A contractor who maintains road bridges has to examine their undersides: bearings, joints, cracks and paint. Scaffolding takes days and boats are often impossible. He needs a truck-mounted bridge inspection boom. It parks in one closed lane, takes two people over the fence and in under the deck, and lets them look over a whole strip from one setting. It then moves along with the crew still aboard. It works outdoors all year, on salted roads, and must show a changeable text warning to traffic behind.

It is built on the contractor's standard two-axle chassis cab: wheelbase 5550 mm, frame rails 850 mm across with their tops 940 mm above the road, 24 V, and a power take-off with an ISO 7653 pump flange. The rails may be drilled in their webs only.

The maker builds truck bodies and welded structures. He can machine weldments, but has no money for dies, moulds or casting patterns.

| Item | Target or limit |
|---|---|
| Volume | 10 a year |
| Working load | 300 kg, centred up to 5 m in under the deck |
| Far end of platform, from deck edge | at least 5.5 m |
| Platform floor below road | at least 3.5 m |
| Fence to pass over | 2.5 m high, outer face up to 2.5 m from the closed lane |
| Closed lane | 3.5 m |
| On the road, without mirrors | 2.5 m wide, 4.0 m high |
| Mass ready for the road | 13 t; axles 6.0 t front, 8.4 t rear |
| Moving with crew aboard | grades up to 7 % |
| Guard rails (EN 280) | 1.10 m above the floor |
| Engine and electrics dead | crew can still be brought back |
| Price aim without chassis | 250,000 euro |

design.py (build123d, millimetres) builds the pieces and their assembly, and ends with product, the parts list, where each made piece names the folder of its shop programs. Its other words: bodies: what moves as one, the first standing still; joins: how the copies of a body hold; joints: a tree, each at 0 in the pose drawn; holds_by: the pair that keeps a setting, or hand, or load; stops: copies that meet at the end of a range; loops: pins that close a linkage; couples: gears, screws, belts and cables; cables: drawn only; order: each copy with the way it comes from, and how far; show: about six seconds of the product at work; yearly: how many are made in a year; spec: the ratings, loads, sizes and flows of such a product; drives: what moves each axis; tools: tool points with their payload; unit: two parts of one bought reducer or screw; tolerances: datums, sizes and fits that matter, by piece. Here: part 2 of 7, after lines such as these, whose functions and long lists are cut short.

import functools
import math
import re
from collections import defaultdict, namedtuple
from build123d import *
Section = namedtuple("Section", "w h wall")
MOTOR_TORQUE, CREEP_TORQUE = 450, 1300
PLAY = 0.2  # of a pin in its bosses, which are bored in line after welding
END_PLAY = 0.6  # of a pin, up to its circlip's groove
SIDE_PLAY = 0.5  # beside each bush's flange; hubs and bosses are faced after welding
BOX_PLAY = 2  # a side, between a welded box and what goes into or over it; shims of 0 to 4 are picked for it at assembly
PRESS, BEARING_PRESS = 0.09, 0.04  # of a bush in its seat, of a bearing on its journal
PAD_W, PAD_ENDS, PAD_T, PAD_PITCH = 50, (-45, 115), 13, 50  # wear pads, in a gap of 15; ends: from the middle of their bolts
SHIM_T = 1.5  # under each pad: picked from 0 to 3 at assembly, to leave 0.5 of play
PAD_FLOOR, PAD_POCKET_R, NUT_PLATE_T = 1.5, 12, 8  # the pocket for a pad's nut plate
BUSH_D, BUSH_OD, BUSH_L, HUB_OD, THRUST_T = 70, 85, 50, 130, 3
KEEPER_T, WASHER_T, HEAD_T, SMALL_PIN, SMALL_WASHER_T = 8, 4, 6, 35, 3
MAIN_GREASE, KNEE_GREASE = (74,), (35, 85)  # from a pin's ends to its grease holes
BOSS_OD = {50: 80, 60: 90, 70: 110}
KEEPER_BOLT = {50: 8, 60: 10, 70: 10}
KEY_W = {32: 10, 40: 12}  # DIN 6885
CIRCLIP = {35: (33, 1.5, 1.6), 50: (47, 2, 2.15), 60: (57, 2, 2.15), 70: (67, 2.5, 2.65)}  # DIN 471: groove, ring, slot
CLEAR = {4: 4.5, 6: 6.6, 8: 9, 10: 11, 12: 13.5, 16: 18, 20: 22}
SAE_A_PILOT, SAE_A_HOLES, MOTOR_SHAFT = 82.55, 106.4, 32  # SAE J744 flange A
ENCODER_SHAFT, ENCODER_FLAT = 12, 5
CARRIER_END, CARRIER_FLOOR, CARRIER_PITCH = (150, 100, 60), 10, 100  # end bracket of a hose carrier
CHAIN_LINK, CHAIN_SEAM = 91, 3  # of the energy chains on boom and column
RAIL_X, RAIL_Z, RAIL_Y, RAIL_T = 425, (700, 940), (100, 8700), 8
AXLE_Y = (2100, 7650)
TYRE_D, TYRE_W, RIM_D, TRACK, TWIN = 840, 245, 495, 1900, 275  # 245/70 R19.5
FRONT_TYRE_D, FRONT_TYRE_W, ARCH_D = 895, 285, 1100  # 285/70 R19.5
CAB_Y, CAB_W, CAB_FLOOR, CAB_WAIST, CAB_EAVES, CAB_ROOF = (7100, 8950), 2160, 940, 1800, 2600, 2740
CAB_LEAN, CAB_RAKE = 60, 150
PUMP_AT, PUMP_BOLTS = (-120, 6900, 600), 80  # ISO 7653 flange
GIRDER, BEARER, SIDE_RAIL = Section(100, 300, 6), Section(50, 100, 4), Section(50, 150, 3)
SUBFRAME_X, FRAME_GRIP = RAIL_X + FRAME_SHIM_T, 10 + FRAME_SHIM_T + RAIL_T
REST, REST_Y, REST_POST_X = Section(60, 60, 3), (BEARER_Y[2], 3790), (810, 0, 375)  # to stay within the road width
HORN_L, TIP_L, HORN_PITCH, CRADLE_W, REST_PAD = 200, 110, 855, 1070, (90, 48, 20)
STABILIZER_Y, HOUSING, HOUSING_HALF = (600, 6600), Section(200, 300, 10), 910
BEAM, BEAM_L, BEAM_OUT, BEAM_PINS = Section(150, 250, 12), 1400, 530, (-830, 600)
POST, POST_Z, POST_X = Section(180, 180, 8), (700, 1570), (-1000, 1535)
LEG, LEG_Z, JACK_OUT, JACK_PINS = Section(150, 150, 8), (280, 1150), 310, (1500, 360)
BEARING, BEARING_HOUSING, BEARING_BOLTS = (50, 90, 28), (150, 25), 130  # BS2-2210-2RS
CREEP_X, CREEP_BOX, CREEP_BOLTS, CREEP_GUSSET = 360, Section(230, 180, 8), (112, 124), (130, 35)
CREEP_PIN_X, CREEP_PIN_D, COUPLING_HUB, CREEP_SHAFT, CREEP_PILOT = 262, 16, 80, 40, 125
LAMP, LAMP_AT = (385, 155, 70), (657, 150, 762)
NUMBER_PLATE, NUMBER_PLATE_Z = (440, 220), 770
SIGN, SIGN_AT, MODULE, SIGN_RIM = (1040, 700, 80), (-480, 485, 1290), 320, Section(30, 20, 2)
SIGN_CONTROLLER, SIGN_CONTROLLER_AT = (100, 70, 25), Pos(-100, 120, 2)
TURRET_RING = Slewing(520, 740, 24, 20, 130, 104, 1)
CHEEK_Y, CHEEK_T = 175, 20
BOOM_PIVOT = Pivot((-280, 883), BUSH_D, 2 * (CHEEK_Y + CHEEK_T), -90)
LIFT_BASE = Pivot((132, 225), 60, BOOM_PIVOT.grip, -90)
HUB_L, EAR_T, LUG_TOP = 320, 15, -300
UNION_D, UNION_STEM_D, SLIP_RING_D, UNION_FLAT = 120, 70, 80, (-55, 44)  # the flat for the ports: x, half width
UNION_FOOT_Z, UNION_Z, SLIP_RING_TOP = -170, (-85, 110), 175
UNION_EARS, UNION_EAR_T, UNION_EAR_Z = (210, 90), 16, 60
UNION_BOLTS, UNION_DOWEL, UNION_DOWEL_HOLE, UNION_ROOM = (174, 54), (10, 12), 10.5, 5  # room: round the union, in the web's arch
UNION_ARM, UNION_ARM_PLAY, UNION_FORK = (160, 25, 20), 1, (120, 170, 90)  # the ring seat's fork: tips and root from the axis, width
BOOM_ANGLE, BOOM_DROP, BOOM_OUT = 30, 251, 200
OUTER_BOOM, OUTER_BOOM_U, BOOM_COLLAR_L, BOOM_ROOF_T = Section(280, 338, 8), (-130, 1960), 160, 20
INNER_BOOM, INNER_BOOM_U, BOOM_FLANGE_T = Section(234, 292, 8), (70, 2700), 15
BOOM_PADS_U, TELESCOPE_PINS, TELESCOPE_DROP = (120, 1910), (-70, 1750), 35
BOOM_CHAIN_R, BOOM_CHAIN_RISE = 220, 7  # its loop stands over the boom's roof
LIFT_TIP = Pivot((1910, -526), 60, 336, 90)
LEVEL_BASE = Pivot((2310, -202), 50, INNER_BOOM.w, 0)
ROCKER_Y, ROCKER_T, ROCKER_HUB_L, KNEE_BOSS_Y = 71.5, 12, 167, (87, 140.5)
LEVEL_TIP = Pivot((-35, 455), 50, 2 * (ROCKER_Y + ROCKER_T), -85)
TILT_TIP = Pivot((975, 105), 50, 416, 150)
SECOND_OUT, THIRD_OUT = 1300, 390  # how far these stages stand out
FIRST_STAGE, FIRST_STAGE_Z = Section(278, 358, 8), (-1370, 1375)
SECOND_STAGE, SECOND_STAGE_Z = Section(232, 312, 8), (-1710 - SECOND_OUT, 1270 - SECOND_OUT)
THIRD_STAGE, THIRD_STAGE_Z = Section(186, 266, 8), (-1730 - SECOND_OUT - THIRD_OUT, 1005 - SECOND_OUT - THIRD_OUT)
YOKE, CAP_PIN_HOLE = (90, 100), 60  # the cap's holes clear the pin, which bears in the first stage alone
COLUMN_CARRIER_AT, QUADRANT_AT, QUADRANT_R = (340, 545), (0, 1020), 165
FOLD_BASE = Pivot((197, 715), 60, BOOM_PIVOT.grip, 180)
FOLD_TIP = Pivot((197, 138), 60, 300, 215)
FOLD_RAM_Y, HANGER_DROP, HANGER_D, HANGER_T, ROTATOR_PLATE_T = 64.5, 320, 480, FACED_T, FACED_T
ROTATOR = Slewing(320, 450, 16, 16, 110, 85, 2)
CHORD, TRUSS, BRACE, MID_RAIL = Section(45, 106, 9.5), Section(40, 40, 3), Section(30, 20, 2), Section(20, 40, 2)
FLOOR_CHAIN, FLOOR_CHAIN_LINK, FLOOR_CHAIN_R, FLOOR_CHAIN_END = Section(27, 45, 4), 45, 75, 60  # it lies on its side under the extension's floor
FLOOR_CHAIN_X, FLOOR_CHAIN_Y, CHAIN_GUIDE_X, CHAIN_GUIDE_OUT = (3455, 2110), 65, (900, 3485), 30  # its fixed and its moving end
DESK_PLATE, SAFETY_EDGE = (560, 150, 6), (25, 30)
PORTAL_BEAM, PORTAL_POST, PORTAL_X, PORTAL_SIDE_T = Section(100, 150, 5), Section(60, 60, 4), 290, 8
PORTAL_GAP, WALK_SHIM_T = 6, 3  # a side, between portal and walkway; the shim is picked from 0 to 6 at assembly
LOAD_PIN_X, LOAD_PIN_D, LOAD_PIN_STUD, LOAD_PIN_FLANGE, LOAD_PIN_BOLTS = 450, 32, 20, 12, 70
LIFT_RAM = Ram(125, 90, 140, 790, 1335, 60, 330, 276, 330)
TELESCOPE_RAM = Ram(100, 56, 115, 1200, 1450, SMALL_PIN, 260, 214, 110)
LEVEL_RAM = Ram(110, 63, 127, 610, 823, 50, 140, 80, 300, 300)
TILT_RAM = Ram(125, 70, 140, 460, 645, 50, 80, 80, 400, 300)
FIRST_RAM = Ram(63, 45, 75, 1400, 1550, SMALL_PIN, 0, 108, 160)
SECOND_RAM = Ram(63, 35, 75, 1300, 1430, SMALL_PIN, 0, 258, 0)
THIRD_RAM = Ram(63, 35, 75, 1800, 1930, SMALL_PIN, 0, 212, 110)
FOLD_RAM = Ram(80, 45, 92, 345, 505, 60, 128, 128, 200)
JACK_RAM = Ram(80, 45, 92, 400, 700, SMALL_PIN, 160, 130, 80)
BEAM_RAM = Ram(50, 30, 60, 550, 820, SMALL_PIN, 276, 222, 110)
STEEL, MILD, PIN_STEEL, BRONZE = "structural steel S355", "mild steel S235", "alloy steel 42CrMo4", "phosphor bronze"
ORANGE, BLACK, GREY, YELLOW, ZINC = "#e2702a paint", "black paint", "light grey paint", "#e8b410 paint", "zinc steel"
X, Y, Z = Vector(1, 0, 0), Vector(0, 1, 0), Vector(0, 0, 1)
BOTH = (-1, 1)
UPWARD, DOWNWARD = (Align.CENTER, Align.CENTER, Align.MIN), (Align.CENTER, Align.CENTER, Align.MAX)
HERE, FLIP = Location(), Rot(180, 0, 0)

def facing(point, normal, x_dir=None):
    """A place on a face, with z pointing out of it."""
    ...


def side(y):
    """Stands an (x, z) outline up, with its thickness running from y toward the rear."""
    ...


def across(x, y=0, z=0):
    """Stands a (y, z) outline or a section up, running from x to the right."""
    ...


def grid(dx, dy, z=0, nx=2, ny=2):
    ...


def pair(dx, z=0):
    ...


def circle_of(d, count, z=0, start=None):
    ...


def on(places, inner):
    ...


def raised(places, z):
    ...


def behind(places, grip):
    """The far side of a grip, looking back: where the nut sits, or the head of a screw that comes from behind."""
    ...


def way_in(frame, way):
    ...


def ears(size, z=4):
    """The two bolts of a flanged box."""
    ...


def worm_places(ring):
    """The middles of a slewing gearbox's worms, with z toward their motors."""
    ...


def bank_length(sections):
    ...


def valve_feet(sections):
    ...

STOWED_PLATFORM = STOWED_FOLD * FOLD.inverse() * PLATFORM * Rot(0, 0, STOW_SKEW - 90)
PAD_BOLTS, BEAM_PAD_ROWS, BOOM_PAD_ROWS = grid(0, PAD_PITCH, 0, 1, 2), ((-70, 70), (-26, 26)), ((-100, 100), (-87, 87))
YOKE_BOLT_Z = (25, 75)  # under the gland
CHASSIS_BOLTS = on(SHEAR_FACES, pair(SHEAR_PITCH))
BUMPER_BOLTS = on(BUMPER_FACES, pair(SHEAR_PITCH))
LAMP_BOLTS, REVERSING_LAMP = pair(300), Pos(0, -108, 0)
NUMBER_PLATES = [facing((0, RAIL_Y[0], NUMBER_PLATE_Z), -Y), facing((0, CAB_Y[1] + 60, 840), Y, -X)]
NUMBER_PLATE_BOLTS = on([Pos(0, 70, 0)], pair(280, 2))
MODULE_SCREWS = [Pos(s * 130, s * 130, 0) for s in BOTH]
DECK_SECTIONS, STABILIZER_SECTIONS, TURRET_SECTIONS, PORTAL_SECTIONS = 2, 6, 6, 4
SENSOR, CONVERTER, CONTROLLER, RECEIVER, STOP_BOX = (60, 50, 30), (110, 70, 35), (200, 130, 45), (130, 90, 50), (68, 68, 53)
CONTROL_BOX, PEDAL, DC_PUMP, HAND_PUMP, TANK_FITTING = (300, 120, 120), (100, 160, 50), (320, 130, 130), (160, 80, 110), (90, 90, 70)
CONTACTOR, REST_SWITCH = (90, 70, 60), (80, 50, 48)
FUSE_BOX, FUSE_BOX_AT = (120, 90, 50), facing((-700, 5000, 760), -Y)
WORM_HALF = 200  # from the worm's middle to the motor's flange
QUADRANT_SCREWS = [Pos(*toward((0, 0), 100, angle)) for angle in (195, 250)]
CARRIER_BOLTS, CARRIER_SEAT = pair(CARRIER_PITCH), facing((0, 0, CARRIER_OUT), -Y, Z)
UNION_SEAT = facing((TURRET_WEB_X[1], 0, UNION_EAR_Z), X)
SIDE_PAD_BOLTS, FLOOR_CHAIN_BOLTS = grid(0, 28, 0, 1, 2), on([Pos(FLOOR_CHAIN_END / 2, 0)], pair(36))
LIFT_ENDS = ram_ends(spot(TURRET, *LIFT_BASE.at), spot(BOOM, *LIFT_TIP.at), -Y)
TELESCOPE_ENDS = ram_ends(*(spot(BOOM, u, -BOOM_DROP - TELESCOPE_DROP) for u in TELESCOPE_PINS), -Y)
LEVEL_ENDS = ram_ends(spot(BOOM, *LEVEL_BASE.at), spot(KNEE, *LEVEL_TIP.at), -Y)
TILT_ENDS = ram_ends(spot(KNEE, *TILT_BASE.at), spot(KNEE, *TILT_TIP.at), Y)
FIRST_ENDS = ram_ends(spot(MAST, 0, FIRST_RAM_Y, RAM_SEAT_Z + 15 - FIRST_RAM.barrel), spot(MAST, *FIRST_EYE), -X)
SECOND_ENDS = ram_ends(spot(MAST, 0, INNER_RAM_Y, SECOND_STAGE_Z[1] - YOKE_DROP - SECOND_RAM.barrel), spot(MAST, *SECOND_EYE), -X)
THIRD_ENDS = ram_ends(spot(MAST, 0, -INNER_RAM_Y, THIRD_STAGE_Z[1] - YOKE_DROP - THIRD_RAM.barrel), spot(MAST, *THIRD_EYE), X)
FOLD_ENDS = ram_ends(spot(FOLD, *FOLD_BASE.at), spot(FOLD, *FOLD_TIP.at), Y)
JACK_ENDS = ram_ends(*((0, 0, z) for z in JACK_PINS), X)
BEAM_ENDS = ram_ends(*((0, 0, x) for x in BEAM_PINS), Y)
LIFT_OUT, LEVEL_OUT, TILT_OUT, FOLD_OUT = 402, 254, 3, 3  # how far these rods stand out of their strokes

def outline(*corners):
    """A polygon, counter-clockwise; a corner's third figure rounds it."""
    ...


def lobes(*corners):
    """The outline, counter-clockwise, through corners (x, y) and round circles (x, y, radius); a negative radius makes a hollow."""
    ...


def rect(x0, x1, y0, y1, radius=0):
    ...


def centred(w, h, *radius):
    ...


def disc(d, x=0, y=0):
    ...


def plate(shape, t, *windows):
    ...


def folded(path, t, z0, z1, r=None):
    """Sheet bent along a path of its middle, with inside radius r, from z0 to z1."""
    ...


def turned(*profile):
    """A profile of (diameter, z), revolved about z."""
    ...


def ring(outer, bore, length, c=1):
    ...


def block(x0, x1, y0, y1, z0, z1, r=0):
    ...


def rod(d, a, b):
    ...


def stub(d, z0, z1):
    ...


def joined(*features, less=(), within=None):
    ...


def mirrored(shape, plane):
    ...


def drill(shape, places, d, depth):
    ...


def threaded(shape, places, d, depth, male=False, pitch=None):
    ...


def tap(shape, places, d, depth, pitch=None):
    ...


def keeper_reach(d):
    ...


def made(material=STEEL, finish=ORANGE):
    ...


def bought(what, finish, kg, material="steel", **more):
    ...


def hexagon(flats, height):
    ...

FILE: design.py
# ---------------------------------------------------------------- pins, bosses, bushes and pads

def pin_tip(d, z, land):
    """The profile of a pin's end, with the circlip's groove under z."""
    groove, _, slot = CIRCLIP[d]
    d, end = d - PLAY, z - land
    return [(0, end), (d - 2, end), (d, end + 1), (d, z - slot), (groove, z - slot), (groove, z), (d, z)]


def headed_pin(grip, d=SMALL_PIN, land=6, washer=SMALL_WASHER_T):
    return turned(*pin_tip(d, -grip - washer - END_PLAY, land), (d - PLAY, 0), (d + 13, 0), (d + 13, HEAD_T - 1), (d + 11, HEAD_T), (0, HEAD_T))


def keeper_pin(pivot):
    """The keeper is welded on the spigot."""
    d = pivot.d
    return turned(*pin_tip(d, -pivot.grip - WASHER_T - END_PLAY, 9), (d - PLAY, 0), (d - 10, 0), (d - 10, KEEPER_T + 5), (d - 12, KEEPER_T + 6), (0, KEEPER_T + 6))


def pin_ends(pin):
    box = pin.bounding_box()
    return [Pos(0, 0, round(box.max.Z, 2)), Pos(0, 0, round(box.min.Z, 2)) * FLIP]


def greased(pin, depths):
    """From a nipple in each end a way leads to the bushes at these depths"""
    ends = pin_ends(pin)
    pin = drill(drill(pin, ends, 9, max(depths) + 8), ends, 10, 10)
    pin = drill(pin, on(ends, [facing((BUSH_D / 2, 0, -z), X) for z in depths]), 6, BUSH_D / 2)
    return threaded(pin, ends, 10, 10, pitch=1)


def keeper(d):
    return plate(lobes((0, 0, d / 2 + 15), (keeper_reach(d), 0, 18)), KEEPER_T, disc(d - 9.5), disc(CLEAR[KEEPER_BOLT[d]], keeper_reach(d)))


def pin_washer(d, rim=14, t=WASHER_T):
    """Its thickness is picked at assembly, to take up the width of the welded fork or the raw tube."""
    return plate(disc(d + 2 * rim), t, disc(d + 0.5))


def boss(pivot, room, gap=1):
    """Welded into a fork's plate, flush outside, and reaching in to what turns on the pin."""
    return ring(BOSS_OD[pivot.d], pivot.d, (pivot.grip - room) / 2 - gap)


@made(PIN_STEEL, ZINC)
def make_main_pin():
    return greased(keeper_pin(BOOM_PIVOT), MAIN_GREASE)


@made(PIN_STEEL, ZINC)
def make_knee_pin():
    return greased(headed_pin(2 * (KNEE_BOSS_Y[1] + BUSH_L) + 1, BUSH_D, 9, WASHER_T), KNEE_GREASE)


@made(PIN_STEEL, ZINC)
def make_base_pin():
    return keeper_pin(LIFT_BASE)


@made(PIN_STEEL, ZINC)
def make_lift_pin():
    return keeper_pin(LIFT_TIP)


@made(PIN_STEEL, ZINC)
def make_level_pin():
    return keeper_pin(LEVEL_BASE)


@made(PIN_STEEL, ZINC)
def make_rocker_pin():
    return keeper_pin(LEVEL_TIP)


@made(PIN_STEEL, ZINC)
def make_tilt_pin():
    return keeper_pin(TILT_TIP)


@made(PIN_STEEL, ZINC)
def make_hanger_pin():
    return keeper_pin(FOLD_TIP)


@made(PIN_STEEL, ZINC)
def make_leg_pin():
    return headed_pin(LEG.w)


@made(PIN_STEEL, ZINC)
def make_post_pin():
    return headed_pin(POST.w)


@made(PIN_STEEL, ZINC)
def make_beam_pin():
    return headed_pin(BEAM.h)


@made(PIN_STEEL, ZINC)
def make_housing_pin():
    return headed_pin(HOUSING.h)


@made(PIN_STEEL, ZINC)
def make_outer_boom_pin():
    return headed_pin(OUTER_BOOM.w + 2 * EAR_T)


@made(PIN_STEEL, ZINC)
def make_inner_boom_pin():
    return headed_pin(INNER_BOOM.w)


@made(PIN_STEEL, ZINC)
def make_cap_pin():
    return headed_pin(FIRST_STAGE.w)


@made(PIN_STEEL, ZINC)
def make_second_stage_pin():
    return headed_pin(SECOND_STAGE.w)


@made(finish=ZINC)
def make_keeper_50():
    return keeper(50)


@made(finish=ZINC)
def make_keeper_60():
    return keeper(60)


@made(finish=ZINC)
def make_keeper_70():
    return keeper(70)


@made(MILD, ZINC)
def make_pin_washer_35():
    return pin_washer(SMALL_PIN, 7.5, SMALL_WASHER_T)


@made(MILD, ZINC)
def make_pin_washer_50():
    return pin_washer(50)


@made(MILD, ZINC)
def make_pin_washer_60():
    return pin_washer(60)


@made(MILD, ZINC)
def make_pin_washer_70():
    return pin_washer(70)


@made()
def make_main_boss():
    return boss(BOOM_PIVOT, HUB_L + 2 * THRUST_T, SIDE_PLAY)


@made()
def make_turret_boss():
    return boss(LIFT_BASE, LIFT_RAM.base_eye)


@made()
def make_lift_boss():
    return boss(LIFT_TIP, LIFT_RAM.rod_eye)


@made()
def make_level_boss():
    return boss(LEVEL_BASE, LEVEL_RAM.base_eye)


@made()
def make_rocker_boss():
    return boss(LEVEL_TIP, LEVEL_RAM.rod_eye)


@made()
def make_tilt_boss():
    return boss(TILT_TIP, TILT_RAM.rod_eye)


@made()
def make_foot_boss():
    return boss(FOLD_BASE, 2 * FOLD_RAM_Y + FOLD_RAM.base_eye)


@made()
def make_hanger_boss():
    return ring(BOSS_OD[FOLD_TIP.d], FOLD_TIP.d, CHEEK_T)


@made()
def make_main_hub():
    """A seat for a bush at each end."""
    end = [(BUSH_OD - 2, BUSH_L), (BUSH_OD, BUSH_L), (BUSH_OD, 1), (BUSH_OD + 2, 0), (HUB_OD - 2, 0), (HUB_OD, 1)]
    return turned(*end, *[(d, HUB_L - z) for d, z in end[::-1]])


@made()
def make_knee_boss():
    return ring(HUB_OD, BUSH_OD, BUSH_L)


HUB_SCREWS = [facing((HUB_OD / 2, 0, ROCKER_HUB_L / 2 + s * 30), X) for s in BOTH]


@made()
def make_rocker_hub():
    hub = drill(ring(HUB_OD, BUSH_D, ROCKER_HUB_L), HUB_SCREWS, 12, HUB_OD / 2)
    return threaded(hub, HUB_SCREWS, 12, (HUB_OD - BUSH_D) / 2)


@made(BRONZE, "bronze")
def make_bush():
    """Its flange takes the thrust."""
    seat, flange, end = BUSH_OD + PRESS, BOSS_OD[BUSH_D], BUSH_L + THRUST_T
    return turned((BUSH_D + 2, 0), (seat - 2, 0), (seat, 1), (seat, BUSH_L), (flange, BUSH_L), (flange, end - 1), (flange - 2, end), (BUSH_D + 2, end), (BUSH_D, end - 1), (BUSH_D, 1))


@made("PA6", "black plastic")
def make_wear_pad():
    with BuildPart() as pad:
        extrude(rect(-PAD_W / 2, PAD_W / 2, *PAD_ENDS), PAD_T)
        chamfer(pad.edges().group_by(Axis.Z)[-1], 2)
        with BuildSketch(Plane.XY.offset(PAD_FLOOR)):
            SlotCenterToCenter(PAD_PITCH, 2 * PAD_POCKET_R, rotation=90)
        extrude(amount=PAD_T, mode=Mode.SUBTRACT)
    return drill(pad.part, raised(PAD_BOLTS, PAD_FLOOR), CLEAR[8], PAD_FLOOR)


@made(MILD, ZINC)
def make_pad_nut_plate():
    """Sunk in the pad, it takes the bolts' threads and the drag of the slide."""
    r = PAD_POCKET_R - 0.4
    return tap(plate(lobes((0, PAD_PITCH / 2, r), (0, -PAD_PITCH / 2, r)), NUT_PLATE_T), raised(PAD_BOLTS, NUT_PLATE_T), 8, NUT_PLATE_T)


@made(MILD, ZINC)
def make_pad_shim():
    return drill(plate(rect(-PAD_W / 2, PAD_W / 2, *PAD_ENDS, 3), SHIM_T), raised(PAD_BOLTS, SHIM_T), CLEAR[8], SHIM_T)


# ---------------------------------------------------------------- cylinders, gearboxes, motors and valves

GUIDE_BOLTS, SENSED = pair(130), " and pressure transducer"
ROD_FED = ", fed through a hollow rod with an inner tube: both ports and the valve are on the rod eye"


def ram_name(ram):
    return f"hydraulic cylinder {ram.bore}/{ram.rod} x {ram.stroke}, {ram.bar} bar, bushed eyes for {ram.pin} mm pins, with holding valve and position encoder"


def eye_d(ram):
    return ram.pin + 2 * round(0.35 * ram.pin)


def chamber(ram):
    """Where the oil chamber begins and ends, from the base pin."""
    return eye_d(ram) / 2 + 15, ram.barrel - ram.bore / 2


def eye(ram, width):
    return rod(eye_d(ram), -width / 2 * Y, width / 2 * Y), rod(ram.pin, -width * Y, width * Y)


def barrel(ram, valve=45, pipe=False, flange=0, transducer=False):
    """Base eye, tube, gland and holding valve; pipe: the steel line to the gland; flange: the threads of a seat at the gland."""
    outside, hole = eye(ram, ram.base_eye or 1)
    start, r = eye_d(ram) / 2 + 3, ram.outer / 2
    features = [stub(ram.outer, start, ram.barrel)]
    if ram.valve_at:
        features.append(block(0, r + valve, -25, 25, ram.valve_at - 45, ram.valve_at + 45))
    if ram.base_eye:
        features += [outside, stub(0.7 * eye_d(ram), 0, start)]
    if pipe:
        features += [rod(12, (r + 14, 0, ram.valve_at), (r + 14, 0, ram.barrel - 110)), block(0, r + 22, -9, 9, ram.barrel - 120, ram.barrel - 100)]
    if transducer:
        features.append(rod(14, (r + valve - 8, 0, ram.valve_at), (r + valve - 8, 0, ram.valve_at + 90)))
    if flange:
        features.append(block(-80, 80, -ram.rod, ram.rod, ram.barrel - 15, ram.barrel).rotate(Axis.Z, 90))
    part = joined(*features, less=[hole, stub(ram.bore, *chamber(ram)), stub(ram.rod + PLAY, chamber(ram)[1], ram.barrel)])
    return tap(part, on([guide_seat(ram)], GUIDE_BOLTS), flange, 15) if flange else part


def yoked_barrel(ram, section, pipe=False):
    """It hangs inside a stage, by a yoke at its gland that is bolted between the walls, on shims."""
    half = section.w / 2 - section.wall - BOX_PLAY
    yoke = joined(block(-YOKE[0] / 2, YOKE[0] / 2, -half, half, ram.barrel - YOKE[1], ram.barrel), less=[stub(ram.outer - 2, 0, ram.barrel)])
    return tap(joined(barrel(ram, 25, pipe), yoke), [facing((0, s * half, ram.barrel - z), s * Y) for s in BOTH for z in YOKE_BOLT_Z], 16, 40)


def guide_seat(ram):
    return Pos(0, 0, ram.barrel) * Rot(0, 0, -90)


def piston_rod(ram, ends, out):
    """Eye, rod and piston, built about the eye; out: how much of its stroke it has run."""
    outside, hole = eye(ram, ram.rod_eye)
    closed = (ends[1][0].position - ends[0][0].position).length - out
    back, front = chamber(ram)[0] - closed, chamber(ram)[1] - ram.stroke - closed
    return joined(outside, stub(ram.rod, front, -ram.pin / 4), stub(ram.bore - PLAY, back, front), less=[hole])


def cylinder_guide(section, ram, drop):
    """Steadies an inner cylinder's gland in the box that slides over it"""
    w, h = section.w / 2 - section.wall - 1.5, section.h / 2 - BOOM_FLANGE_T - 1.5
    shape = rect(-w, w, drop - h, drop + h, 25)
    slot = rect(-ram.rod / 2 - 3, ram.rod / 2 + 3, -ram.rod / 2 - 3, section.h, 15)
    return drill(plate(shape, 15, slot), raised(GUIDE_BOLTS, 15), CLEAR[8], 15)


@bought(ram_name(LIFT_RAM) + SENSED, ORANGE, 52)
def make_lift_barrel():
    return barrel(LIFT_RAM, pipe=True, transducer=True)


@bought(ram_name(LIFT_RAM) + SENSED, "chrome", 85)
def make_lift_rod():
    return piston_rod(LIFT_RAM, LIFT_ENDS, LIFT_OUT)


@bought(ram_name(TELESCOPE_RAM), ORANGE, 38)
def make_telescope_barrel():
    return barrel(TELESCOPE_RAM, flange=8)


@bought(ram_name(TELESCOPE_RAM), "chrome", 37)
def make_telescope_rod():
    return piston_rod(TELESCOPE_RAM, TELESCOPE_ENDS, BOOM_OUT)


@bought(ram_name(LEVEL_RAM), ORANGE, 30)
def make_level_barrel():
    return barrel(LEVEL_RAM, 30)


@bought(ram_name(LEVEL_RAM), "chrome", 26)
def make_level_rod():
    return piston_rod(LEVEL_RAM, LEVEL_ENDS, LEVEL_OUT)


@bought(ram_name(TILT_RAM), ORANGE, 25)
def make_tilt_barrel():
    return barrel(TILT_RAM, 60, pipe=True)


@bought(ram_name(TILT_RAM), "chrome", 25)
def make_tilt_rod():
    return piston_rod(TILT_RAM, TILT_ENDS, TILT_OUT)


@bought(ram_name(FIRST_RAM), ORANGE, 18)
def make_first_stage_barrel():
    return barrel(FIRST_RAM, pipe=True, flange=12)


@bought(ram_name(FIRST_RAM), "chrome", 24)
def make_first_stage_rod():
    return piston_rod(FIRST_RAM, FIRST_ENDS, 0)


@bought(ram_name(SECOND_RAM) + ROD_FED, ORANGE, 17)
def make_second_stage_barrel():
    return yoked_barrel(SECOND_RAM, SECOND_STAGE)


@bought(ram_name(SECOND_RAM) + ROD_FED, "chrome", 15)
def make_second_stage_rod():
    return joined(piston_rod(SECOND_RAM, SECOND_ENDS, SECOND_OUT), block(-70, 32, 20, 80, -32, 32), less=[eye(SECOND_RAM, SECOND_RAM.rod_eye)[1]])


@bought(ram_name(THIRD_RAM), ORANGE, 22)
def make_third_stage_barrel():
    return yoked_barrel(THIRD_RAM, THIRD_STAGE, pipe=True)


@bought(ram_name(THIRD_RAM), "chrome", 19)
def make_third_stage_rod():
    return piston_rod(THIRD_RAM, THIRD_ENDS, THIRD_OUT)


@bought(ram_name(FOLD_RAM), ORANGE, 15)
def make_fold_barrel():
    return barrel(FOLD_RAM)


@bought(ram_name(FOLD_RAM), "chrome", 13)
def make_fold_rod():
    return piston_rod(FOLD_RAM, FOLD_ENDS, FOLD_OUT)


@bought(ram_name(JACK_RAM) + SENSED, ORANGE, 14)
def make_jack_barrel():
    return barrel(JACK_RAM, 17, transducer=True)


@bought(ram_name(JACK_RAM) + SENSED, "chrome", 12)
def make_jack_rod():
    return piston_rod(JACK_RAM, JACK_ENDS, JACK_OUT)


@bought(ram_name(BEAM_RAM) + " in two channels", ORANGE, 12)
def make_beam_barrel():
    return barrel(BEAM_RAM, 30)


@bought(ram_name(BEAM_RAM) + " in two channels", "chrome", 8)
def make_beam_rod():
    return piston_rod(BEAM_RAM, BEAM_ENDS, BEAM_OUT)


@made("acetal (POM)", "black plastic")
def make_telescope_guide():
    return cylinder_guide(INNER_BOOM, TELESCOPE_RAM, TELESCOPE_DROP)


def gear_ring_profile(ring, play=0):
    """The toothed outer ring of a slewing gearbox, with the vee of its ball track."""
    race, rim, low = (ring.inner + ring.outer) / 2 - 2 * play, ring.outer + 70 + 2 * play, 30 - play
    return (race, low), (rim, low), (rim, ring.height), (race, ring.height), (race, 70), (race - 20, 60), (race, 50)


def keyed_shaft(z0, z1, d=MOTOR_SHAFT):
    return joined(stub(d, z0, z1), block(0, d / 2 + 3, -KEY_W[d] / 2, KEY_W[d] / 2, z0, z1))


def flatted_shaft(z0, z1):
    return joined(stub(ENCODER_SHAFT, z0, z1), less=[block(ENCODER_FLAT, ENCODER_SHAFT, -ENCODER_SHAFT, ENCODER_SHAFT, z0, z1)])


def slew_housing(ring):
    worms, top = worm_places(ring), ring.height - 30
    case = joined(stub(ring.height - 6, -WORM_HALF, WORM_HALF), *[Pos(0, 0, z) * plate(centred(134, ring.height - 10, 20), 25) for z in (-WORM_HALF, WORM_HALF - 25)])
    room = joined(stub(73, 40 - WORM_HALF, WORM_HALF - 15), stub(88, -56, 56), stub(44, 0, WORM_HALF), stub(ENCODER_SHAFT + PLAY, -WORM_HALF, 0),
                  stub(SAE_A_PILOT + 0.05, WORM_HALF - 8, WORM_HALF))
    part = joined(stub(ring.outer + 100, 0, top), *on(worms, [case]), less=[stub(ring.inner - 80, 0, top), turned(*gear_ring_profile(ring, 0.1)), *on(worms, [room])])
    part = drill(part, circle_of(ring.inner, ring.bolts, top), CLEAR[ring.bolt], top)
    part = tap(part, on(worms, pair(SAE_A_HOLES, WORM_HALF)), 12, 22)
    return tap(part, on(behind(worms, WORM_HALF), ears(SENSOR, 0)), 6, 12)


def slew_ring(ring):
    return tap(turned(*gear_ring_profile(ring)), circle_of(ring.outer, ring.bolts, ring.height), ring.bolt, 45)


def worm(ring):
    """An hourglass worm, waisted round the ring, with a tail for the encoder."""
    waist = Torus(ring.outer / 2 + 72, ring.outer / 2 + 35.2)
    return joined(stub(72.8, 40.1 - WORM_HALF, WORM_HALF - 15.1), stub(80, -55, 55), flatted_shaft(-WORM_HALF - 18, 50 - WORM_HALF), less=[waist, keyed_shaft(WORM_HALF - 60, WORM_HALF)])


SLEW_GEARBOX = "worm slewing gearbox 25 in, 104:1, sealed four-point ball ring, 270 kN m tilting"
ROTATOR_GEARBOX = "twin-worm slewing gearbox, 550 across, 85:1, 27 kN m, sealed four-point ball ring, 100 kN m tilting"
ORBITAL_MOTOR = f"hydraulic orbital motor 200 cm3, {MOTOR_TORQUE} N m, SAE A flange, with spring brake 500 N m and encoder"
CREEP_MOTOR = f"hydraulic orbital wheel motor 630 cm3, {CREEP_TORQUE} N m, with spring brake 1900 N m, valve block and encoder"
ROLLER_BRAKE = "spring-applied multi-disc brake 1900 N m, released by oil, with the wheel motor's flange and shaft"


@bought(SLEW_GEARBOX, BLACK, 125)
def make_slew_housing():
    return slew_housing(TURRET_RING)


@bought(SLEW_GEARBOX, "steel", 85)
def make_slew_ring():
    return slew_ring(TURRET_RING)


@bought(SLEW_GEARBOX, "steel", 10)
def make_slew_worm():
    return worm(TURRET_RING)


@bought(ROTATOR_GEARBOX, BLACK, 50)
def make_rotator_housing():
    return slew_housing(ROTATOR)


@bought(ROTATOR_GEARBOX, "steel", 30)
def make_rotator_ring():
    return slew_ring(ROTATOR)


@bought(ROTATOR_GEARBOX, "steel", 8)
def make_rotator_worm():
    return worm(ROTATOR)


ROTARY_UNION = ("three-way hydraulic rotary union, 60 l/min, 350 bar, ports G3/4, G3/4 and G1/4 to ISO 1179, with mounting ears, torque arm "
                "and a 12-way slip ring for 24 V 20 A and CAN, IP67")


def union_body(z0, z1):
    """Round, with a flat for the ports."""
    x, y = UNION_FLAT
    return Pos(0, 0, z0) * plate(lobes((0, 0, UNION_D / 2), (x, y), (x, -y)), z1 - z0)


def union_spool(play=0):
    """The stem's journal and thrust collar."""
    low, high = UNION_Z
    return joined(stub(UNION_STEM_D + 2 * play, low - 1, high - 10), stub(UNION_STEM_D + 10 + 2 * play, high - 20 - play, high - 10 + play))

@bought(ROTARY_UNION, BLACK, 14)
def make_rotary_union_housing():
    """It hangs on the turret's web by two ears, each with a dowel, and carries the slip ring's case"""
    d, length = UNION_DOWEL
    ears = UNION_SEAT * plate(centred(*UNION_EARS, 10), -UNION_EAR_T)
    dowels = [UNION_SEAT * place * turned((0, 0), (d, 0), (d, length - 1), (d - 2, length), (0, length)) for place in pair(UNION_BOLTS[0])]
    housing = joined(union_body(*UNION_Z), stub(SLIP_RING_D, UNION_Z[1], SLIP_RING_TOP), ears, *dowels, less=[union_spool(0.1)])
    return tap(housing, on([UNION_SEAT], grid(*UNION_BOLTS)), 12, UNION_EAR_T)


@bought(ROTARY_UNION, BLACK, 13)
def make_rotary_union_stem():
    """Its arm lies loose in the ring seat's fork, which keeps it from turning and lets it follow the housing's run-out"""
    reach, w, t = UNION_ARM
    return joined(union_body(UNION_FOOT_Z, UNION_Z[0] - 1), union_spool(), Pos(0, 0, UNION_FOOT_Z) * plate(rect(0, reach, -w / 2, w / 2, 5), t))


def rotor(play=0, d=MOTOR_SHAFT):
    """An orbital motor's shaft and gear set, behind the flange."""
    return joined(stub(d + 2 * play, -20, 100), stub(64 + 2 * play, 90 - play, 130 + play))


@bought(ORBITAL_MOTOR, BLACK, 11, "cast iron")
def make_motor_case():
    flange = plate(lobes((SAE_A_HOLES / 2, 0, 14), (0, 8, 42), (-SAE_A_HOLES / 2, 0, 14), (0, -8, 42)), 14)
    body = turned((0, -6), (SAE_A_PILOT, -6), (SAE_A_PILOT, 0), (76, 0), (76, 70), (84, 80), (84, 210), (0, 210))
    return drill(joined(flange, body, block(-28, 28, 0, 50, 85, 150), less=[rotor(0.1)]), pair(SAE_A_HOLES, 14), CLEAR[12], 14)


@bought(ORBITAL_MOTOR, "steel", 1.5)
def make_motor_shaft():
    return tap(joined(rotor(), keyed_shaft(-58, -20)), [Pos(0, 0, -58) * FLIP], 8, 20)


@bought(CREEP_MOTOR, BLACK, 32, "cast iron")
def make_creep_motor_case():
    features = [plate(centred(150, 160, 15), 14), stub(CREEP_PILOT, -6, 250), block(-50, 50, -55, 55, 250, 350, 5), *[rod(24, (x, 0, 345), (x, 0, 400)) for x in (-25, 25)]]
    return drill(joined(*features, less=[rotor(0.1, CREEP_SHAFT)]), grid(*CREEP_BOLTS, 14), CLEAR[12], 14)


@bought(CREEP_MOTOR, "steel", 2.5)
def make_creep_motor_shaft():
    return joined(rotor(0, CREEP_SHAFT), keyed_shaft(-58, -20, CREEP_SHAFT))


@bought(ROLLER_BRAKE, BLACK, 15, "cast iron")
def make_roller_brake_case():
    features = [plate(centred(150, 160, 15), 14), stub(CREEP_PILOT, -6, 160), stub(24, 160, 180)]
    return drill(joined(*features, less=[rotor(0.1, CREEP_SHAFT)]), grid(*CREEP_BOLTS, 14), CLEAR[12], 14)


@bought(ROLLER_BRAKE, "steel", 2.5)
def make_roller_brake_shaft():
    return joined(rotor(0, CREEP_SHAFT), keyed_shaft(-58, -20, CREEP_SHAFT))


@bought("roller chain coupling with cover, 2400 N m, one hub keyed 40, one bored 50 for a cross pin", BLACK, 5)
def make_creep_coupling():
    """Built on the motor's flange; it takes up the offset between motor and roller."""
    body = joined(stub(COUPLING_HUB, -125, -20), stub(120, -80, -40), less=[keyed_shaft(-60, -20, CREEP_SHAFT), stub(BEARING[0] + 0.1, -125, -63)])
    return drill(body, [facing((COUPLING_HUB, 0, CREEP_PIN_X - CREEP_X), X)], CREEP_PIN_D, 2 * COUPLING_HUB)


def flanged_box(size, *features):
    """A sealed unit on a flange with two holes, and its M12 socket."""
    length, width, height = size
    case = plate(centred(length, width, 8), height)
    socket = rod(14, (0, 0, height / 2 + 2), (0, -width / 2 - 14, height / 2 + 2))
    return drill(joined(plate(centred(length + 44, min(width - 20, 50), 6), 4), case, socket, *features), ears(size), CLEAR[6], 4)


def tank_fitting(*profile):
    return drill(joined(stub(TANK_FITTING[0] + 44, 0, 4), turned(*profile)), ears(TANK_FITTING), CLEAR[6], 4)


def bank_name(sections, capped=None):
    levers = f"; hand levers, but for {capped} a keyed override under a sealed cap" if capped else " and a hand lever"
    return f"electro-proportional valve bank, 60 l/min, 350 bar, 24 V, CAN, {sections} sections, load-sensing, each with its own pressure limit{levers}"


def valve_block(sections, *features):
    half = bank_length(sections) / 2
    return drill(joined(plate(centred(2 * half + 40, 175, 10), 8), block(-half, half, -55, 55, 0, 90), *features), valve_feet(sections), CLEAR[10], 8)


def valve_bank(sections, capped=False):
    """Its levers are splayed, so that a gloved hand takes one alone; a capped section has none."""
    coils, count = [p * stub(26, 90, 135) for p in grid(30, 60, 0, sections, 2)], sections - capped
    lever, splay = turned((0, 0), (8, 0), (8, 90), (20, 100), (20, 115), (0, 120)), min(24, 60 / (count - 1))
    handles = [Rot(0, splay * (k - (count - 1) / 2), 0) * lever for k in range(count)] + [stub(22, 0, 35)] * capped
    return valve_block(sections, *coils, *[root * facing((0, 45, 60), (0, 1, 1)) * handle for root, handle in zip(grid(30, 0, 0, sections, 1), handles)])


@bought("inlet block 60 l/min, 24 V: load-sensing bypass compensator 15 bar, relief valve 330 bar, monitored dump valve, two checked rescue inlets behind it, "
        "and a monitored 3/2 diverter, sprung to the boom's side, with a keyed override under a sealed cap", "dark grey paint", 9, "cast iron")
def make_diverter_valve():
    return valve_block(DECK_SECTIONS, *[p * stub(36, 90, 160) for p in pair(60)])


@bought(bank_name(DECK_SECTIONS), "dark grey paint", 8, "cast iron")
def make_deck_valve_bank():
    return valve_bank(DECK_SECTIONS)


@bought(bank_name(STABILIZER_SECTIONS), "dark grey paint", 18, "cast iron")
def make_stabilizer_valve_bank():
    return valve_bank(STABILIZER_SECTIONS)


@bought(bank_name(TURRET_SECTIONS, "tilt"), "dark grey paint", 18, "cast iron")
def make_turret_valve_bank():
    return valve_bank(TURRET_SECTIONS, capped=True)


@bought(bank_name(PORTAL_SECTIONS, "fold"), "dark grey paint", 13, "cast iron")
def make_portal_valve_bank():
    return valve_bank(PORTAL_SECTIONS, capped=True)


@bought("hydraulic axial piston pump 50 cm3, 50 l/min, 350 bar, ISO 7653 flange", "dark grey paint", 8, "cast iron")
def make_pump():
    return drill(joined(plate(centred(108, 108, 12), 14), stub(84, 14, 190)), grid(PUMP_BOLTS, PUMP_BOLTS, 14), CLEAR[12], 14)


@bought("emergency hydraulic power pack 24 V 2 kW", BLACK, 14)
def make_emergency_pump():
    return flanged_box(DC_PUMP)


HAND_PUMP_UNIT = "hydraulic hand pump 25 cm3, 250 bar, with lever"
PUMP_LEVER = Pos(60, 0, HAND_PUMP[2]) * Rot(0, -24, 0)


@bought(HAND_PUMP_UNIT, BLACK, 4)
def make_hand_pump():
    return joined(flanged_box(HAND_PUMP, PUMP_LEVER * stub(34, -15, 50)), less=[PUMP_LEVER * make_hand_pump_lever()])


@bought(HAND_PUMP_UNIT, ZINC, 0.5)
def make_hand_pump_lever():
    return stub(24, 15, 430)


@bought(HAND_PUMP_UNIT, "black plastic", 0.05, "PVC")
def make_hand_pump_grip():
    return joined(stub(32, 340, 440), less=[make_hand_pump_lever()])


@bought("tank-top return filter, 10 micron, 100 l/min, with gasket", BLACK, 2, "aluminium")
def make_return_filter():
    return tank_fitting((0, -220), (70, -220), (70, 0), (90, 0), (90, 60), (70, 70), (0, 70))


@bought("tank-wall suction pipe DN38 with strainer, shut-off valve and gasket", BLACK, 2, "aluminium")
def make_suction_pipe():
    return tank_fitting((0, -160), (70, -160), (70, -40), (42, -40), (42, 0), (50, 0), (50, 70), (0, 70))


def carrier_end(*links):
    w, length, h = CARRIER_END
    body = side(length / 2) * plate(rect(-w / 2, w / 2, 0, h, 3), length, rect(8 - w / 2, w / 2 - 8, CARRIER_FLOOR, h - 5))
    return tap(joined(body, *links), behind(CARRIER_BOLTS, 0), 6, CARRIER_FLOOR)


def chain_links(section, pitch, count):
    """The closed links of an energy chain that lie straight over its whole stroke, along z; those that roll are among the cables"""
    w, h, wall = section
    links = [Pos(0, 0, k * pitch + CHAIN_SEAM) * plate(centred(w, h, 3), pitch - CHAIN_SEAM) for k in range(count)]
    core, way = (Pos(0, 0, -wall) * plate(centred(w - less, h - less, 2), count * pitch + wall) for less in (CHAIN_SEAM, 2 * wall))
    return joined(core, *links, less=[way])


def carrier_chain(count, rise=0):
    w, length, h = CARRIER_END
    return carrier_end(Pos(0, length / 2, h / 2) * Rot(rise - 90, 0, 0) * chain_links(Section(w, h, 7), CHAIN_LINK, count))


@bought("end bracket of a hose carrier, 134 x 45 inside, with strain relief", "black plastic", 0.4, "PA6-GF30")
def make_carrier_end():
    return carrier_end()


@bought(f"closed energy chain, 134 x 45 inside, 24 links of {CHAIN_LINK}, bend radius {BOOM_CHAIN_R}, with one end bracket", "black plastic", 7, "PA6-GF30")
def make_boom_energy_chain():
    return carrier_chain(9, BOOM_CHAIN_RISE)


@bought(f"closed energy chain, 134 x 45 inside, 22 links of {CHAIN_LINK}, bend radius 125, with one end bracket", "black plastic", 6.5, "PA6-GF30")
def make_column_energy_chain():
    return carrier_chain(2)


@bought(f"closed energy chain, 19 x 37 inside, 38 links of {FLOOR_CHAIN_LINK}, bend radius {FLOOR_CHAIN_R}, to run on its side, with one end bracket", "black plastic", 1, "PA6-GF30")
def make_extension_energy_chain():
    w, h, wall = FLOOR_CHAIN
    end = across(0) * plate(rect(-w / 2, w / 2, 0, h, 3), FLOOR_CHAIN_END, rect(wall - w / 2, w / 2 - wall, CARRIER_FLOOR, h - wall, 2))
    return tap(joined(end, facing((0, 0, h / 2), -X) * chain_links(FLOOR_CHAIN, FLOOR_CHAIN_LINK, 3)), behind(FLOOR_CHAIN_BOLTS, 0), 6, CARRIER_FLOOR)


@bought("end bracket of an energy chain, 19 x 37 inside, with strain relief", "black plastic", 0.05, "PA6-GF30")
def make_extension_chain_end():
    (w, h, wall), middle = FLOOR_CHAIN, CHAIN_GUIDE_OUT - MID_RAIL.w / 2
    floor = middle - w / 2 + wall
    end = across(0) * plate(rect(-h / 2, h / 2, 0, middle + w / 2, 3), FLOOR_CHAIN_END, rect(wall - h / 2, h / 2 - wall, floor, middle + w / 2 - wall, 2))
    return tap(end, behind(FLOOR_CHAIN_BOLTS, 0), 6, floor)


@bought("drain plug M16 with bonded seal", ZINC, 0.04)
def make_drain_plug():
    return threaded(joined(hexagon(22, 8), stub(16, -16, 0)), [HERE], 16, 16, True)


@bought("filler breather with strainer, dipstick and gasket", "chrome", 0.4)
def make_filler():
    return tank_fitting((0, -180), (6, -180), (6, -90), (70, -90), (70, 0), (50, 4), (50, 25), (80, 25), (80, 60), (0, 65))


# ---------------------------------------------------------------- electrics

@bought("inclinometer, absolute tilt encoder, CAN, 24 V, IP67", ORANGE, 0.3, "aluminium")
def make_inclinometer():
    return flanged_box(SENSOR)


@bought("pendulum angle indicator, 0 to 100 deg", YELLOW, 0.2, "aluminium")
def make_angle_indicator():
    """Its pointer is drawn as one with the scale"""
    with BuildPart() as scale:
        Cylinder(QUADRANT_R, 2, 100, align=None, rotation=(0, 0, 180))
        with Locations(*[Rot(0, 0, angle) * Pos(QUADRANT_R - 20, 0, 2) for angle in range(185, 280, 5)]):
            Box(30, 3, 1, mode=Mode.SUBTRACT)
    pointer = Pos(0, 0, 8) * plate(lobes((0, 0, 14), (0, 35 - QUADRANT_R)), 3)
    return drill(joined(scale.part, stub(16, 0, 14), pointer), raised(QUADRANT_SCREWS, 2), CLEAR[4], 2)


ENCODER = "absolute multiturn encoder with hollow shaft 12, CAN, 24 V, IP67"


def encoder_rotor(play=0):
    return joined(stub(24 + 2 * play, 0.1 - play, 20 + play), stub(30 + 2 * play, 8 - play, 12 + play))


@bought(ENCODER, GREY, 0.25, "aluminium")
def make_encoder():
    return joined(flanged_box(SENSOR), less=[encoder_rotor(0.1)])


@bought(ENCODER, "steel", 0.05)
def make_encoder_hub():
    return joined(encoder_rotor(), less=[flatted_shaft(0, 19)])


def load_pin_name(grip):
    return f"flanged shear load pin {LOAD_PIN_D}, two axes, 25 kN, stud M{LOAD_PIN_STUD} for a grip of {grip:g}, two channels, CAN, 24 V, IP67"


def load_pin(grip):
    """Its body lies in the portal's side and its stud carries the walkway; it reads the force between the two, upright and along the walkway."""
    shoulder, nut = WALK_SHIM_T - PORTAL_GAP - PORTAL_SIDE_T, -PORTAL_SIDE_T - PORTAL_GAP - grip
    flange = plate(lobes((LOAD_PIN_BOLTS / 2, 0, 12), (0, 2, 22), (-LOAD_PIN_BOLTS / 2, 0, 12), (0, -2, 22)), LOAD_PIN_FLANGE)
    pin = joined(flange, stub(40, 0, 30), stub(14, 30, 42), stub(LOAD_PIN_D - PLAY, shoulder, 0), stub(LOAD_PIN_STUD, nut - 30, shoulder))
    return threaded(drill(pin, pair(LOAD_PIN_BOLTS, LOAD_PIN_FLANGE), CLEAR[10], LOAD_PIN_FLANGE), [Pos(0, 0, nut + 4)], LOAD_PIN_STUD, 34, True)


@bought(load_pin_name(CHORD.wall + WALK_SHIM_T), "stainless steel", 0.55, "stainless steel")
def make_load_sensor():
    return load_pin(CHORD.wall)


@bought(load_pin_name(TRUSS.w + WALK_SHIM_T), "stainless steel", 0.6, "stainless steel")
def make_rail_load_sensor():
    return load_pin(TRUSS.w)


def safety_edge(length):
    w, h = SAFETY_EDGE
    return side(length / 2) * plate(outline((-w / 2, 0), (w / 2, 0), (w / 2, h, 10), (-w / 2, h, 10)), length)


@bought("self-adhesive safety edge 25 x 30 x 1000, 24 V, IP65", "black rubber", 0.4, "rubber EPDM")
def make_post_safety_edge():
    return safety_edge(1000)


@bought("self-adhesive safety edge 25 x 30 x 700, 24 V, IP65", "black rubber", 0.3, "rubber EPDM")
def make_floor_safety_edge():
    return safety_edge(700)


@bought("inductive limit switch, range 12, 24 V, IP67", YELLOW, 0.2, "aluminium")
def make_limit_switch():
    return flanged_box(SENSOR, stub(18, -8, 0))


@bought("inductive safety switch, range 20, two channels of 2 A, 24 V, IP67", YELLOW, 0.3, "aluminium")
def make_rest_switch():
    """It sees the rocker's hub when the head lies on its buffers"""
    return flanged_box(REST_SWITCH)


@bought("sealed DC contactor 150 A, coil 24 V 0.5 A, with terminal boots, IP67", "black plastic", 0.6, "PA6-GF30")
def make_contactor():
    return flanged_box(CONTACTOR, *[p * stub(26, 0, 25) for p in pair(50, CONTACTOR[2])])


@bought("hold-to-run push button station on a flange, shrouded, 1 NO, 24 V, IP67", "light grey plastic", 0.15, "PC")
def make_rescue_button():
    return flanged_box(STOP_BOX, Pos(0, 0, STOP_BOX[2]) * turned((0, 0), (34, 0), (34, 16), (28, 16), (28, 12), (0, 12)))


@bought("mobile safety controller, category 3, CAN and RS-485, 24 V 15 A, IP67", "aluminium", 1.2, "aluminium")
def make_controller():
    return flanged_box(CONTROLLER)


@bought("radio remote receiver, CAN, 24 V, IP67", "dark grey plastic", 0.6, "PA6-GF30")
def make_receiver():
    return flanged_box(RECEIVER)


@bought("DC converter 24 V to 5 V 30 A, fused, IP67", "aluminium", 0.5, "aluminium")
def make_converter():
    return flanged_box(CONVERTER)


@bought("battery isolator switch with fuses of 30 A and 125 A, 24 V, IP67", "black plastic", 0.6, "PA6-GF30")
def make_fuse_box():
    return flanged_box(FUSE_BOX)


@bought("platform control box with joysticks, key selector and intercom, CAN, 24 V", GREY, 4, "PC")
def make_control_box():
    stick = turned((0, 0), (44, 0), (14, 30), (14, 55), (28, 65), (24, 90), (0, 92))
    return flanged_box(CONTROL_BOX, *[p * stick for p in grid(90, 0, CONTROL_BOX[2], 3, 1)])


@bought("dead-man foot switch, 2 NO, 24 V, IP67", YELLOW, 1, "aluminium")
def make_foot_switch():
    return flanged_box(PEDAL)


STOP_STATION = "emergency stop station on a flange, 40 mm head, 2 NC"


@bought(STOP_STATION, "yellow plastic", 0.15, "PC")
def make_emergency_stop_box():
    return flanged_box(STOP_BOX)


@bought(STOP_STATION, "red plastic", 0.03, "PA6")
def make_emergency_stop_button():
    return turned((0, 0), (29, 0), (29, 20), (40, 22), (40, 34), (28, 39), (0, 39))


@bought("LED module 320 x 320, 16 x 16 red and green, 5 V 4 A, IP65", "#18221b plastic", 1.1, "PC")
def make_led_module():
    with BuildPart() as module:
        Box(MODULE - 1, MODULE - 1, 12, align=UPWARD)
        with Locations(*MODULE_SCREWS):
            Cylinder(2, 9, align=UPWARD, mode=Mode.SUBTRACT)
        with BuildSketch(Plane.XY.offset(12)):
            with GridLocations(MODULE / 16, MODULE / 16, 16, 16):
                Rectangle(9, 9)
        extrude(amount=5)
    return threaded(module.part, behind(MODULE_SCREWS, 0), 4, 9)


@bought("tail lamp cluster 24 V", "#b3141e plastic", 1.2, "PC")
def make_tail_lamp():
    w, h, depth = LAMP
    with BuildPart() as lamp:
        extrude(centred(w, h, 22), depth)
        fillet(lamp.edges().group_by(Axis.Z)[-1], 15)
        with Locations(*grid(118, 0, depth, 3, 1)):
            Cone(52, 42, 5, align=UPWARD)
    return tap(lamp.part, behind(LAMP_BOLTS, 0), 6, 12)


@bought("LED reversing lamp bar 24 V", "#d8d8d4 plastic", 0.5, "PC")
def make_reversing_lamp():
    return tap(plate(centred(355, 50, 8), 60), behind(LAMP_BOLTS, 0), 6, 12)


@bought("LED sign controller, RS-485, 5 V, in a sealed box with cable glands, IP67", "dark grey plastic", 0.3, "PC")
def make_sign_controller():
    return flanged_box(SIGN_CONTROLLER)


# ---------------------------------------------------------------- chassis cab, bought as one unit

CHASSIS = "4x2 chassis cab, wheelbase 5550, diesel, 24 V, with power take-off; front axle 6000 kg on 285/70 R19.5, rear axle 8400 kg on twin 245/70 R19.5"
SPINDLE = ((0, -250), (90, -250), (90, 40), (120, 40), (120, 60), (0, 60))
AXLE_Z = (TYRE_D / 2, FRONT_TYRE_D / 2)
WHEELS = {f"{hand} {end} wheel": facing((s * TRACK / 2, y, z), s * X) for end, y, z in zip(("rear", "front"), AXLE_Y, AXLE_Z) for hand, s in zip(("left", "right"), BOTH)}
CAB_FRONT = facing((0, CAB_Y[1], 0), Y, -X)
CAB_SCREEN = facing((0, CAB_Y[1], CAB_WAIST), (0, CAB_EAVES - CAB_WAIST, CAB_RAKE), -X)
CAB_SIDES = [facing((s * CAB_W / 2, 8150, CAB_WAIST), (s * (CAB_EAVES - CAB_WAIST), 0, CAB_LEAN), s * Y) for s in BOTH]


@bought(CHASSIS, BLACK, 1850)
def make_chassis_frame():
    low, high = RAIL_Z
    axle_z, web = TYRE_D / 2, RAIL_X - RAIL_T
    rail = joined(block(RAIL_X - 70, RAIL_X, *RAIL_Y, low, high), less=[block(0, web, *RAIL_Y, low + RAIL_T, high - RAIL_T)])
    members = [block(-web, web, y, y + 80, low + 20, high - 20) for y in (1400, 2700, 4000, 5400, 8600)]
    spring = plate(outline((-700, low), (-700, low - 70), (-120, axle_z + 30), (120, axle_z + 30), (700, low - 70), (700, low), (620, low), (620, low - 50),
                           (100, axle_z + 140), (-100, axle_z + 140), (-620, low - 50), (-620, low)), 70)
    springs = [across(x, y) * spring for x in (-RAIL_X, RAIL_X - 70) for y in AXLE_Y]
    axles = [rod(140, (250 - TRACK / 2, y, z), (TRACK / 2 - 250, y, z)) for y, z in zip(AXLE_Y, AXLE_Z)]
    differential = facing((0, AXLE_Y[0], axle_z), Y) * turned((0, -170), (220, -160), (380, -80), (380, 80), (160, 330), (0, 330))
    frame = joined(rail, mirrored(rail, Plane.YZ), block(-web, web, RAIL_Y[0], RAIL_Y[0] + 14, low, high), *members, *springs, *axles, differential,
                   *[p * turned(*SPINDLE) for p in WHEELS.values()])
    frame = drill(frame, CHASSIS_BOLTS + BUMPER_BOLTS, CLEAR[16], FRAME_GRIP)
    return tap(frame, raised(on(NUMBER_PLATES[:1], NUMBER_PLATE_BOLTS), -2), 6, 14)


@bought(CHASSIS, "dark grey paint", 1050, "cast iron")
def make_engine():
    shaft = rod(90, (0, AXLE_Y[0] + 335, TYRE_D / 2), (60, PUMP_AT[1] + 20, 640))
    engine = joined(block(70 - RAIL_X, RAIL_X - 70, 7500, 8550, 520, RAIL_Z[1]), block(-220, 220, PUMP_AT[1], 7550, 500, 880, 30), shaft)
    return tap(engine, on([facing(PUMP_AT, -Y)], grid(PUMP_BOLTS, PUMP_BOLTS)), 12, 22)


@bought(CHASSIS, "aluminium", 210, "aluminium")
def make_fuel_tank():
    return block(RAIL_X, 1050, 3350, 4400, 450, 920, 70)


@bought(CHASSIS, "black plastic", 90, "PP")
def make_battery_box():
    return tap(block(-950, -RAIL_X, 5000, 5650, 560, 900, 20), on([FUSE_BOX_AT], ears(FUSE_BOX, 0)), 6, 16)


@bought(CHASSIS, ORANGE, 850)
def make_cab():
    rear, front = CAB_Y
    rows = ((CAB_FLOOR, 0, 0, 0), (CAB_WAIST, 0, 0, 0), (CAB_EAVES, CAB_LEAN, CAB_RAKE, 0), (CAB_ROOF - 45, CAB_LEAN + 50, CAB_RAKE + 70, 35), (CAB_ROOF, CAB_LEAN + 190, CAB_RAKE + 260, 150))
    with BuildPart() as shell:
        for z, lean, rake, tuck in rows:
            with BuildSketch(Plane.XY.offset(z)):
                with Locations((0, (rear + tuck + front - rake) / 2)):
                    RectangleRounded(CAB_W - 2 * lean, front - rake - rear - tuck, 130)
        loft(ruled=True)
    pressings = [side(rear + 12) * plate(rect(-820, 480, z0, z1, 30), 12) for z0, z1 in ((1350, 1520), (1600, 1780), (2400, 2540))]
    door = plate(rect(7600, 8750, 1150, 1780, 60), 16, rect(7614, 8736, 1164, 1766, 46))
    doors = [across(s * CAB_W / 2 - 8) * part for s in BOTH for part in (door, plate(rect(7680, 7860, 1560, 1620, 20), 16))]
    arches = [rod(ARCH_D, (s * 600, AXLE_Y[1], AXLE_Z[1]), (s * CAB_W, AXLE_Y[1], AXLE_Z[1])) for s in BOTH]
    return joined(shell.part, less=[*pressings, *doors, *arches, block(-CAB_W, CAB_W, front - 700, front, CAB_FLOOR, 1130)])


@bought(CHASSIS, "#26282b plastic", 70, "PP")
def make_front_bumper():
    front = CAB_Y[1]
    bumper = Pos(0, 0, 555) * plate(outline((-CAB_W / 2, front - 700), (CAB_W / 2, front - 700), (CAB_W / 2, front + 60, 130), (-CAB_W / 2, front + 60, 130)), 575)
    intakes = [CAB_FRONT * Pos(x, 830, 30) * plate(centred(220, 170, 30), 30) for x in (-370, 370)]
    steps = [block(s * 900, s * 1100, front - 620, front - 220, 640, 900) for s in BOTH]
    bumper = joined(bumper, less=[block(-RAIL_X, RAIL_X, front - 700, RAIL_Y[1], 500, RAIL_Z[1]), *intakes, *steps])
    return tap(bumper, raised(on(NUMBER_PLATES[1:], NUMBER_PLATE_BOLTS), -2), 6, 14)


@bought(CHASSIS, "#2c3a40 plastic", 25, "glass")
def make_windscreen():
    return plate(outline((-935, 20, 50), (935, 20, 50), (890, 660, 50), (-890, 660, 50)), 6)


@bought(CHASSIS, "#2c3a40 plastic", 6, "glass")
def make_door_window():
    return plate(rect(-500, 500, 40, 640, 70), 5)


@bought(CHASSIS, "#2c3a40 plastic", 5, "glass")
def make_rear_window():
    return plate(rect(-540, 540, 1900, 2340, 70), 5)


@bought(CHASSIS, "black plastic", 6, "ASA")
def make_sun_visor():
    return block(-960, 960, 680, 900, 0, 90, 30)


@bought(CHASSIS, "#d8d8d4 plastic", 0.1, "PC")
def make_visor_lamp():
    return plate(centred(200, 55, 20), 8)


@bought(CHASSIS, BLACK, 0.4)
def make_wiper():
    return joined(stub(40, 0, 30), Pos(0, 0, 18) * plate(lobes((0, 0, 12), (430, 55, 6)), 8), block(130, 730, 48, 62, 0, 18))


@bought(CHASSIS, BLACK, 0.1)
def make_aerial():
    return turned((0, 0), (40, 0), (12, 40), (6, 280), (0, 280))


@bought(CHASSIS, "black plastic", 1, "ASA")
def make_front_mirror():
    return joined(block(0, 60, -12, 12, -12, 12), block(40, 190, -170, 20, -30, 40, 28))


@bought(CHASSIS, BLACK, 8)
def make_front_panel():
    return plate(outline((-820, 1570, 60), (820, 1570, 60), (945, CAB_WAIST), (-945, CAB_WAIST)), 10)


@bought(CHASSIS, "black plastic", 4, "ASA")
def make_grille():
    slats = [block(-470, 470, z, z + 25, 12, 25) for z in (1285, 1340, 1395)]
    return joined(plate(outline((-500, 1250, 60), (500, 1250, 60), (590, 1450, 15), (-590, 1450, 15)), 25), less=slats)


@bought(CHASSIS, "black plastic", 0.3, "ASA")
def make_corner_vent():
    return plate(centred(80, 240, 30), 8)


@bought(CHASSIS, "chrome", 3, "PC")
def make_headlamp():
    return plate(centred(390, 250, 70), 12)


@bought(CHASSIS, "black plastic", 5, "ASA")
def make_right_mirror():
    x, y = CAB_W / 2 + 230, CAB_Y[1] - 300
    arm = side(y + 15) * folded([(CAB_W / 2, 1720), (x, 1720), (x, 2500), (CAB_W / 2, 2500)], 30, 0, 30, 50)
    return joined(arm, block(x - 100, x + 110, y - 60, y + 60, 1830, 2200, 50), block(x - 100, x + 70, y - 55, y + 55, 2230, 2430, 50))


@bought(CHASSIS, "black plastic", 5, "ASA")
def make_left_mirror():
    return mirrored(make_right_mirror(), Plane.YZ)


@bought(CHASSIS, "black plastic", 12, "PP")
def make_air_intake():
    return joined(block(500, 950, CAB_Y[0] - 220, CAB_Y[0], 1800, 2560, 100), block(620, 880, CAB_Y[0] - 190, CAB_Y[0] - 20, 1000, 1950, 60))


@bought(CHASSIS, "black plastic", 0.2, "PC")
def make_plate_lamp():
    return turned((0, 0), (70, 0), (70, 35), (55, 55), (25, 65), (0, 65))


def road_tyre(d, w):
    half, r = w / 2, d / 2
    with BuildPart() as tyre:
        revolve(Plane.XZ * outline((RIM_D / 2, 20 - half), (r - 90, -half, 150), (r, 8 - half, 30), (r, half - 8, 30), (r - 90, half, 150), (RIM_D / 2, half - 20)), Axis.Z)
        for z in (-55, -20, 20, 55):
            revolve(Plane.XZ * rect(r - 10, r + 1, z - 4, z + 4), Axis.Z, mode=Mode.SUBTRACT)
    return tyre.part


@bought(CHASSIS, "black rubber", 45, "rubber NR")
def make_tyre():
    return road_tyre(TYRE_D, TYRE_W)


@bought(CHASSIS, "black rubber", 55, "rubber NR")
def make_front_tyre():
    return road_tyre(FRONT_TYRE_D, FRONT_TYRE_W)


def wheel(inboard, outboard):
    """Rim, disc, hub and wheel nuts; inboard, outboard: where the rim ends."""
    body = turned((0, 120), (150, 120), (190, 50), (RIM_D - 110, 50), (RIM_D - 30, 20), (RIM_D - 20, outboard), (RIM_D, outboard), (RIM_D, inboard), (RIM_D - 30, inboard), (RIM_D - 30, -20), (360, -20),
                  (360, -160), (90.2, -160), (90.2, 39.9), (120.2, 39.9), (120.2, 60.1), (0, 60.1))
    return joined(body, *[p * hexagon(32, 28) for p in circle_of(275, 8, 50)])


@bought(CHASSIS, GREY, 160)
def make_twin_wheel():
    return wheel(-102 - TWIN, 102)


@bought(CHASSIS, GREY, 100)
def make_front_wheel():
    return wheel(-122, 122)


@bought("number plate 440 x 220", YELLOW, 0.5, "aluminium")
def make_number_plate():
    return drill(plate(centred(*NUMBER_PLATE, 15), 2), NUMBER_PLATE_BOLTS, CLEAR[6], 2)


# ---------------------------------------------------------------- subframe and deck

GIRDER_X = SUBFRAME_X - GIRDER.w / 2
PEDESTAL_L = 300  # from the left girder to the ring's outer support
WALK_HEADING = way_in(STOWED_PLATFORM, X)
CRADLES = [Pos(round((STOWED_PLATFORM.position + WALK_HEADING * (y - STOWED_PLATFORM.position.Y) / WALK_HEADING.Y).X), y) for y in REST_Y]  # under the stowed walkway's middle
SEAT_Z = math.floor(STOWED_PLATFORM.position.Z) - REST_PAD[2]
REST_Z = (SEAT_Z - REST.h - HORN_L, SEAT_Z - REST.h)
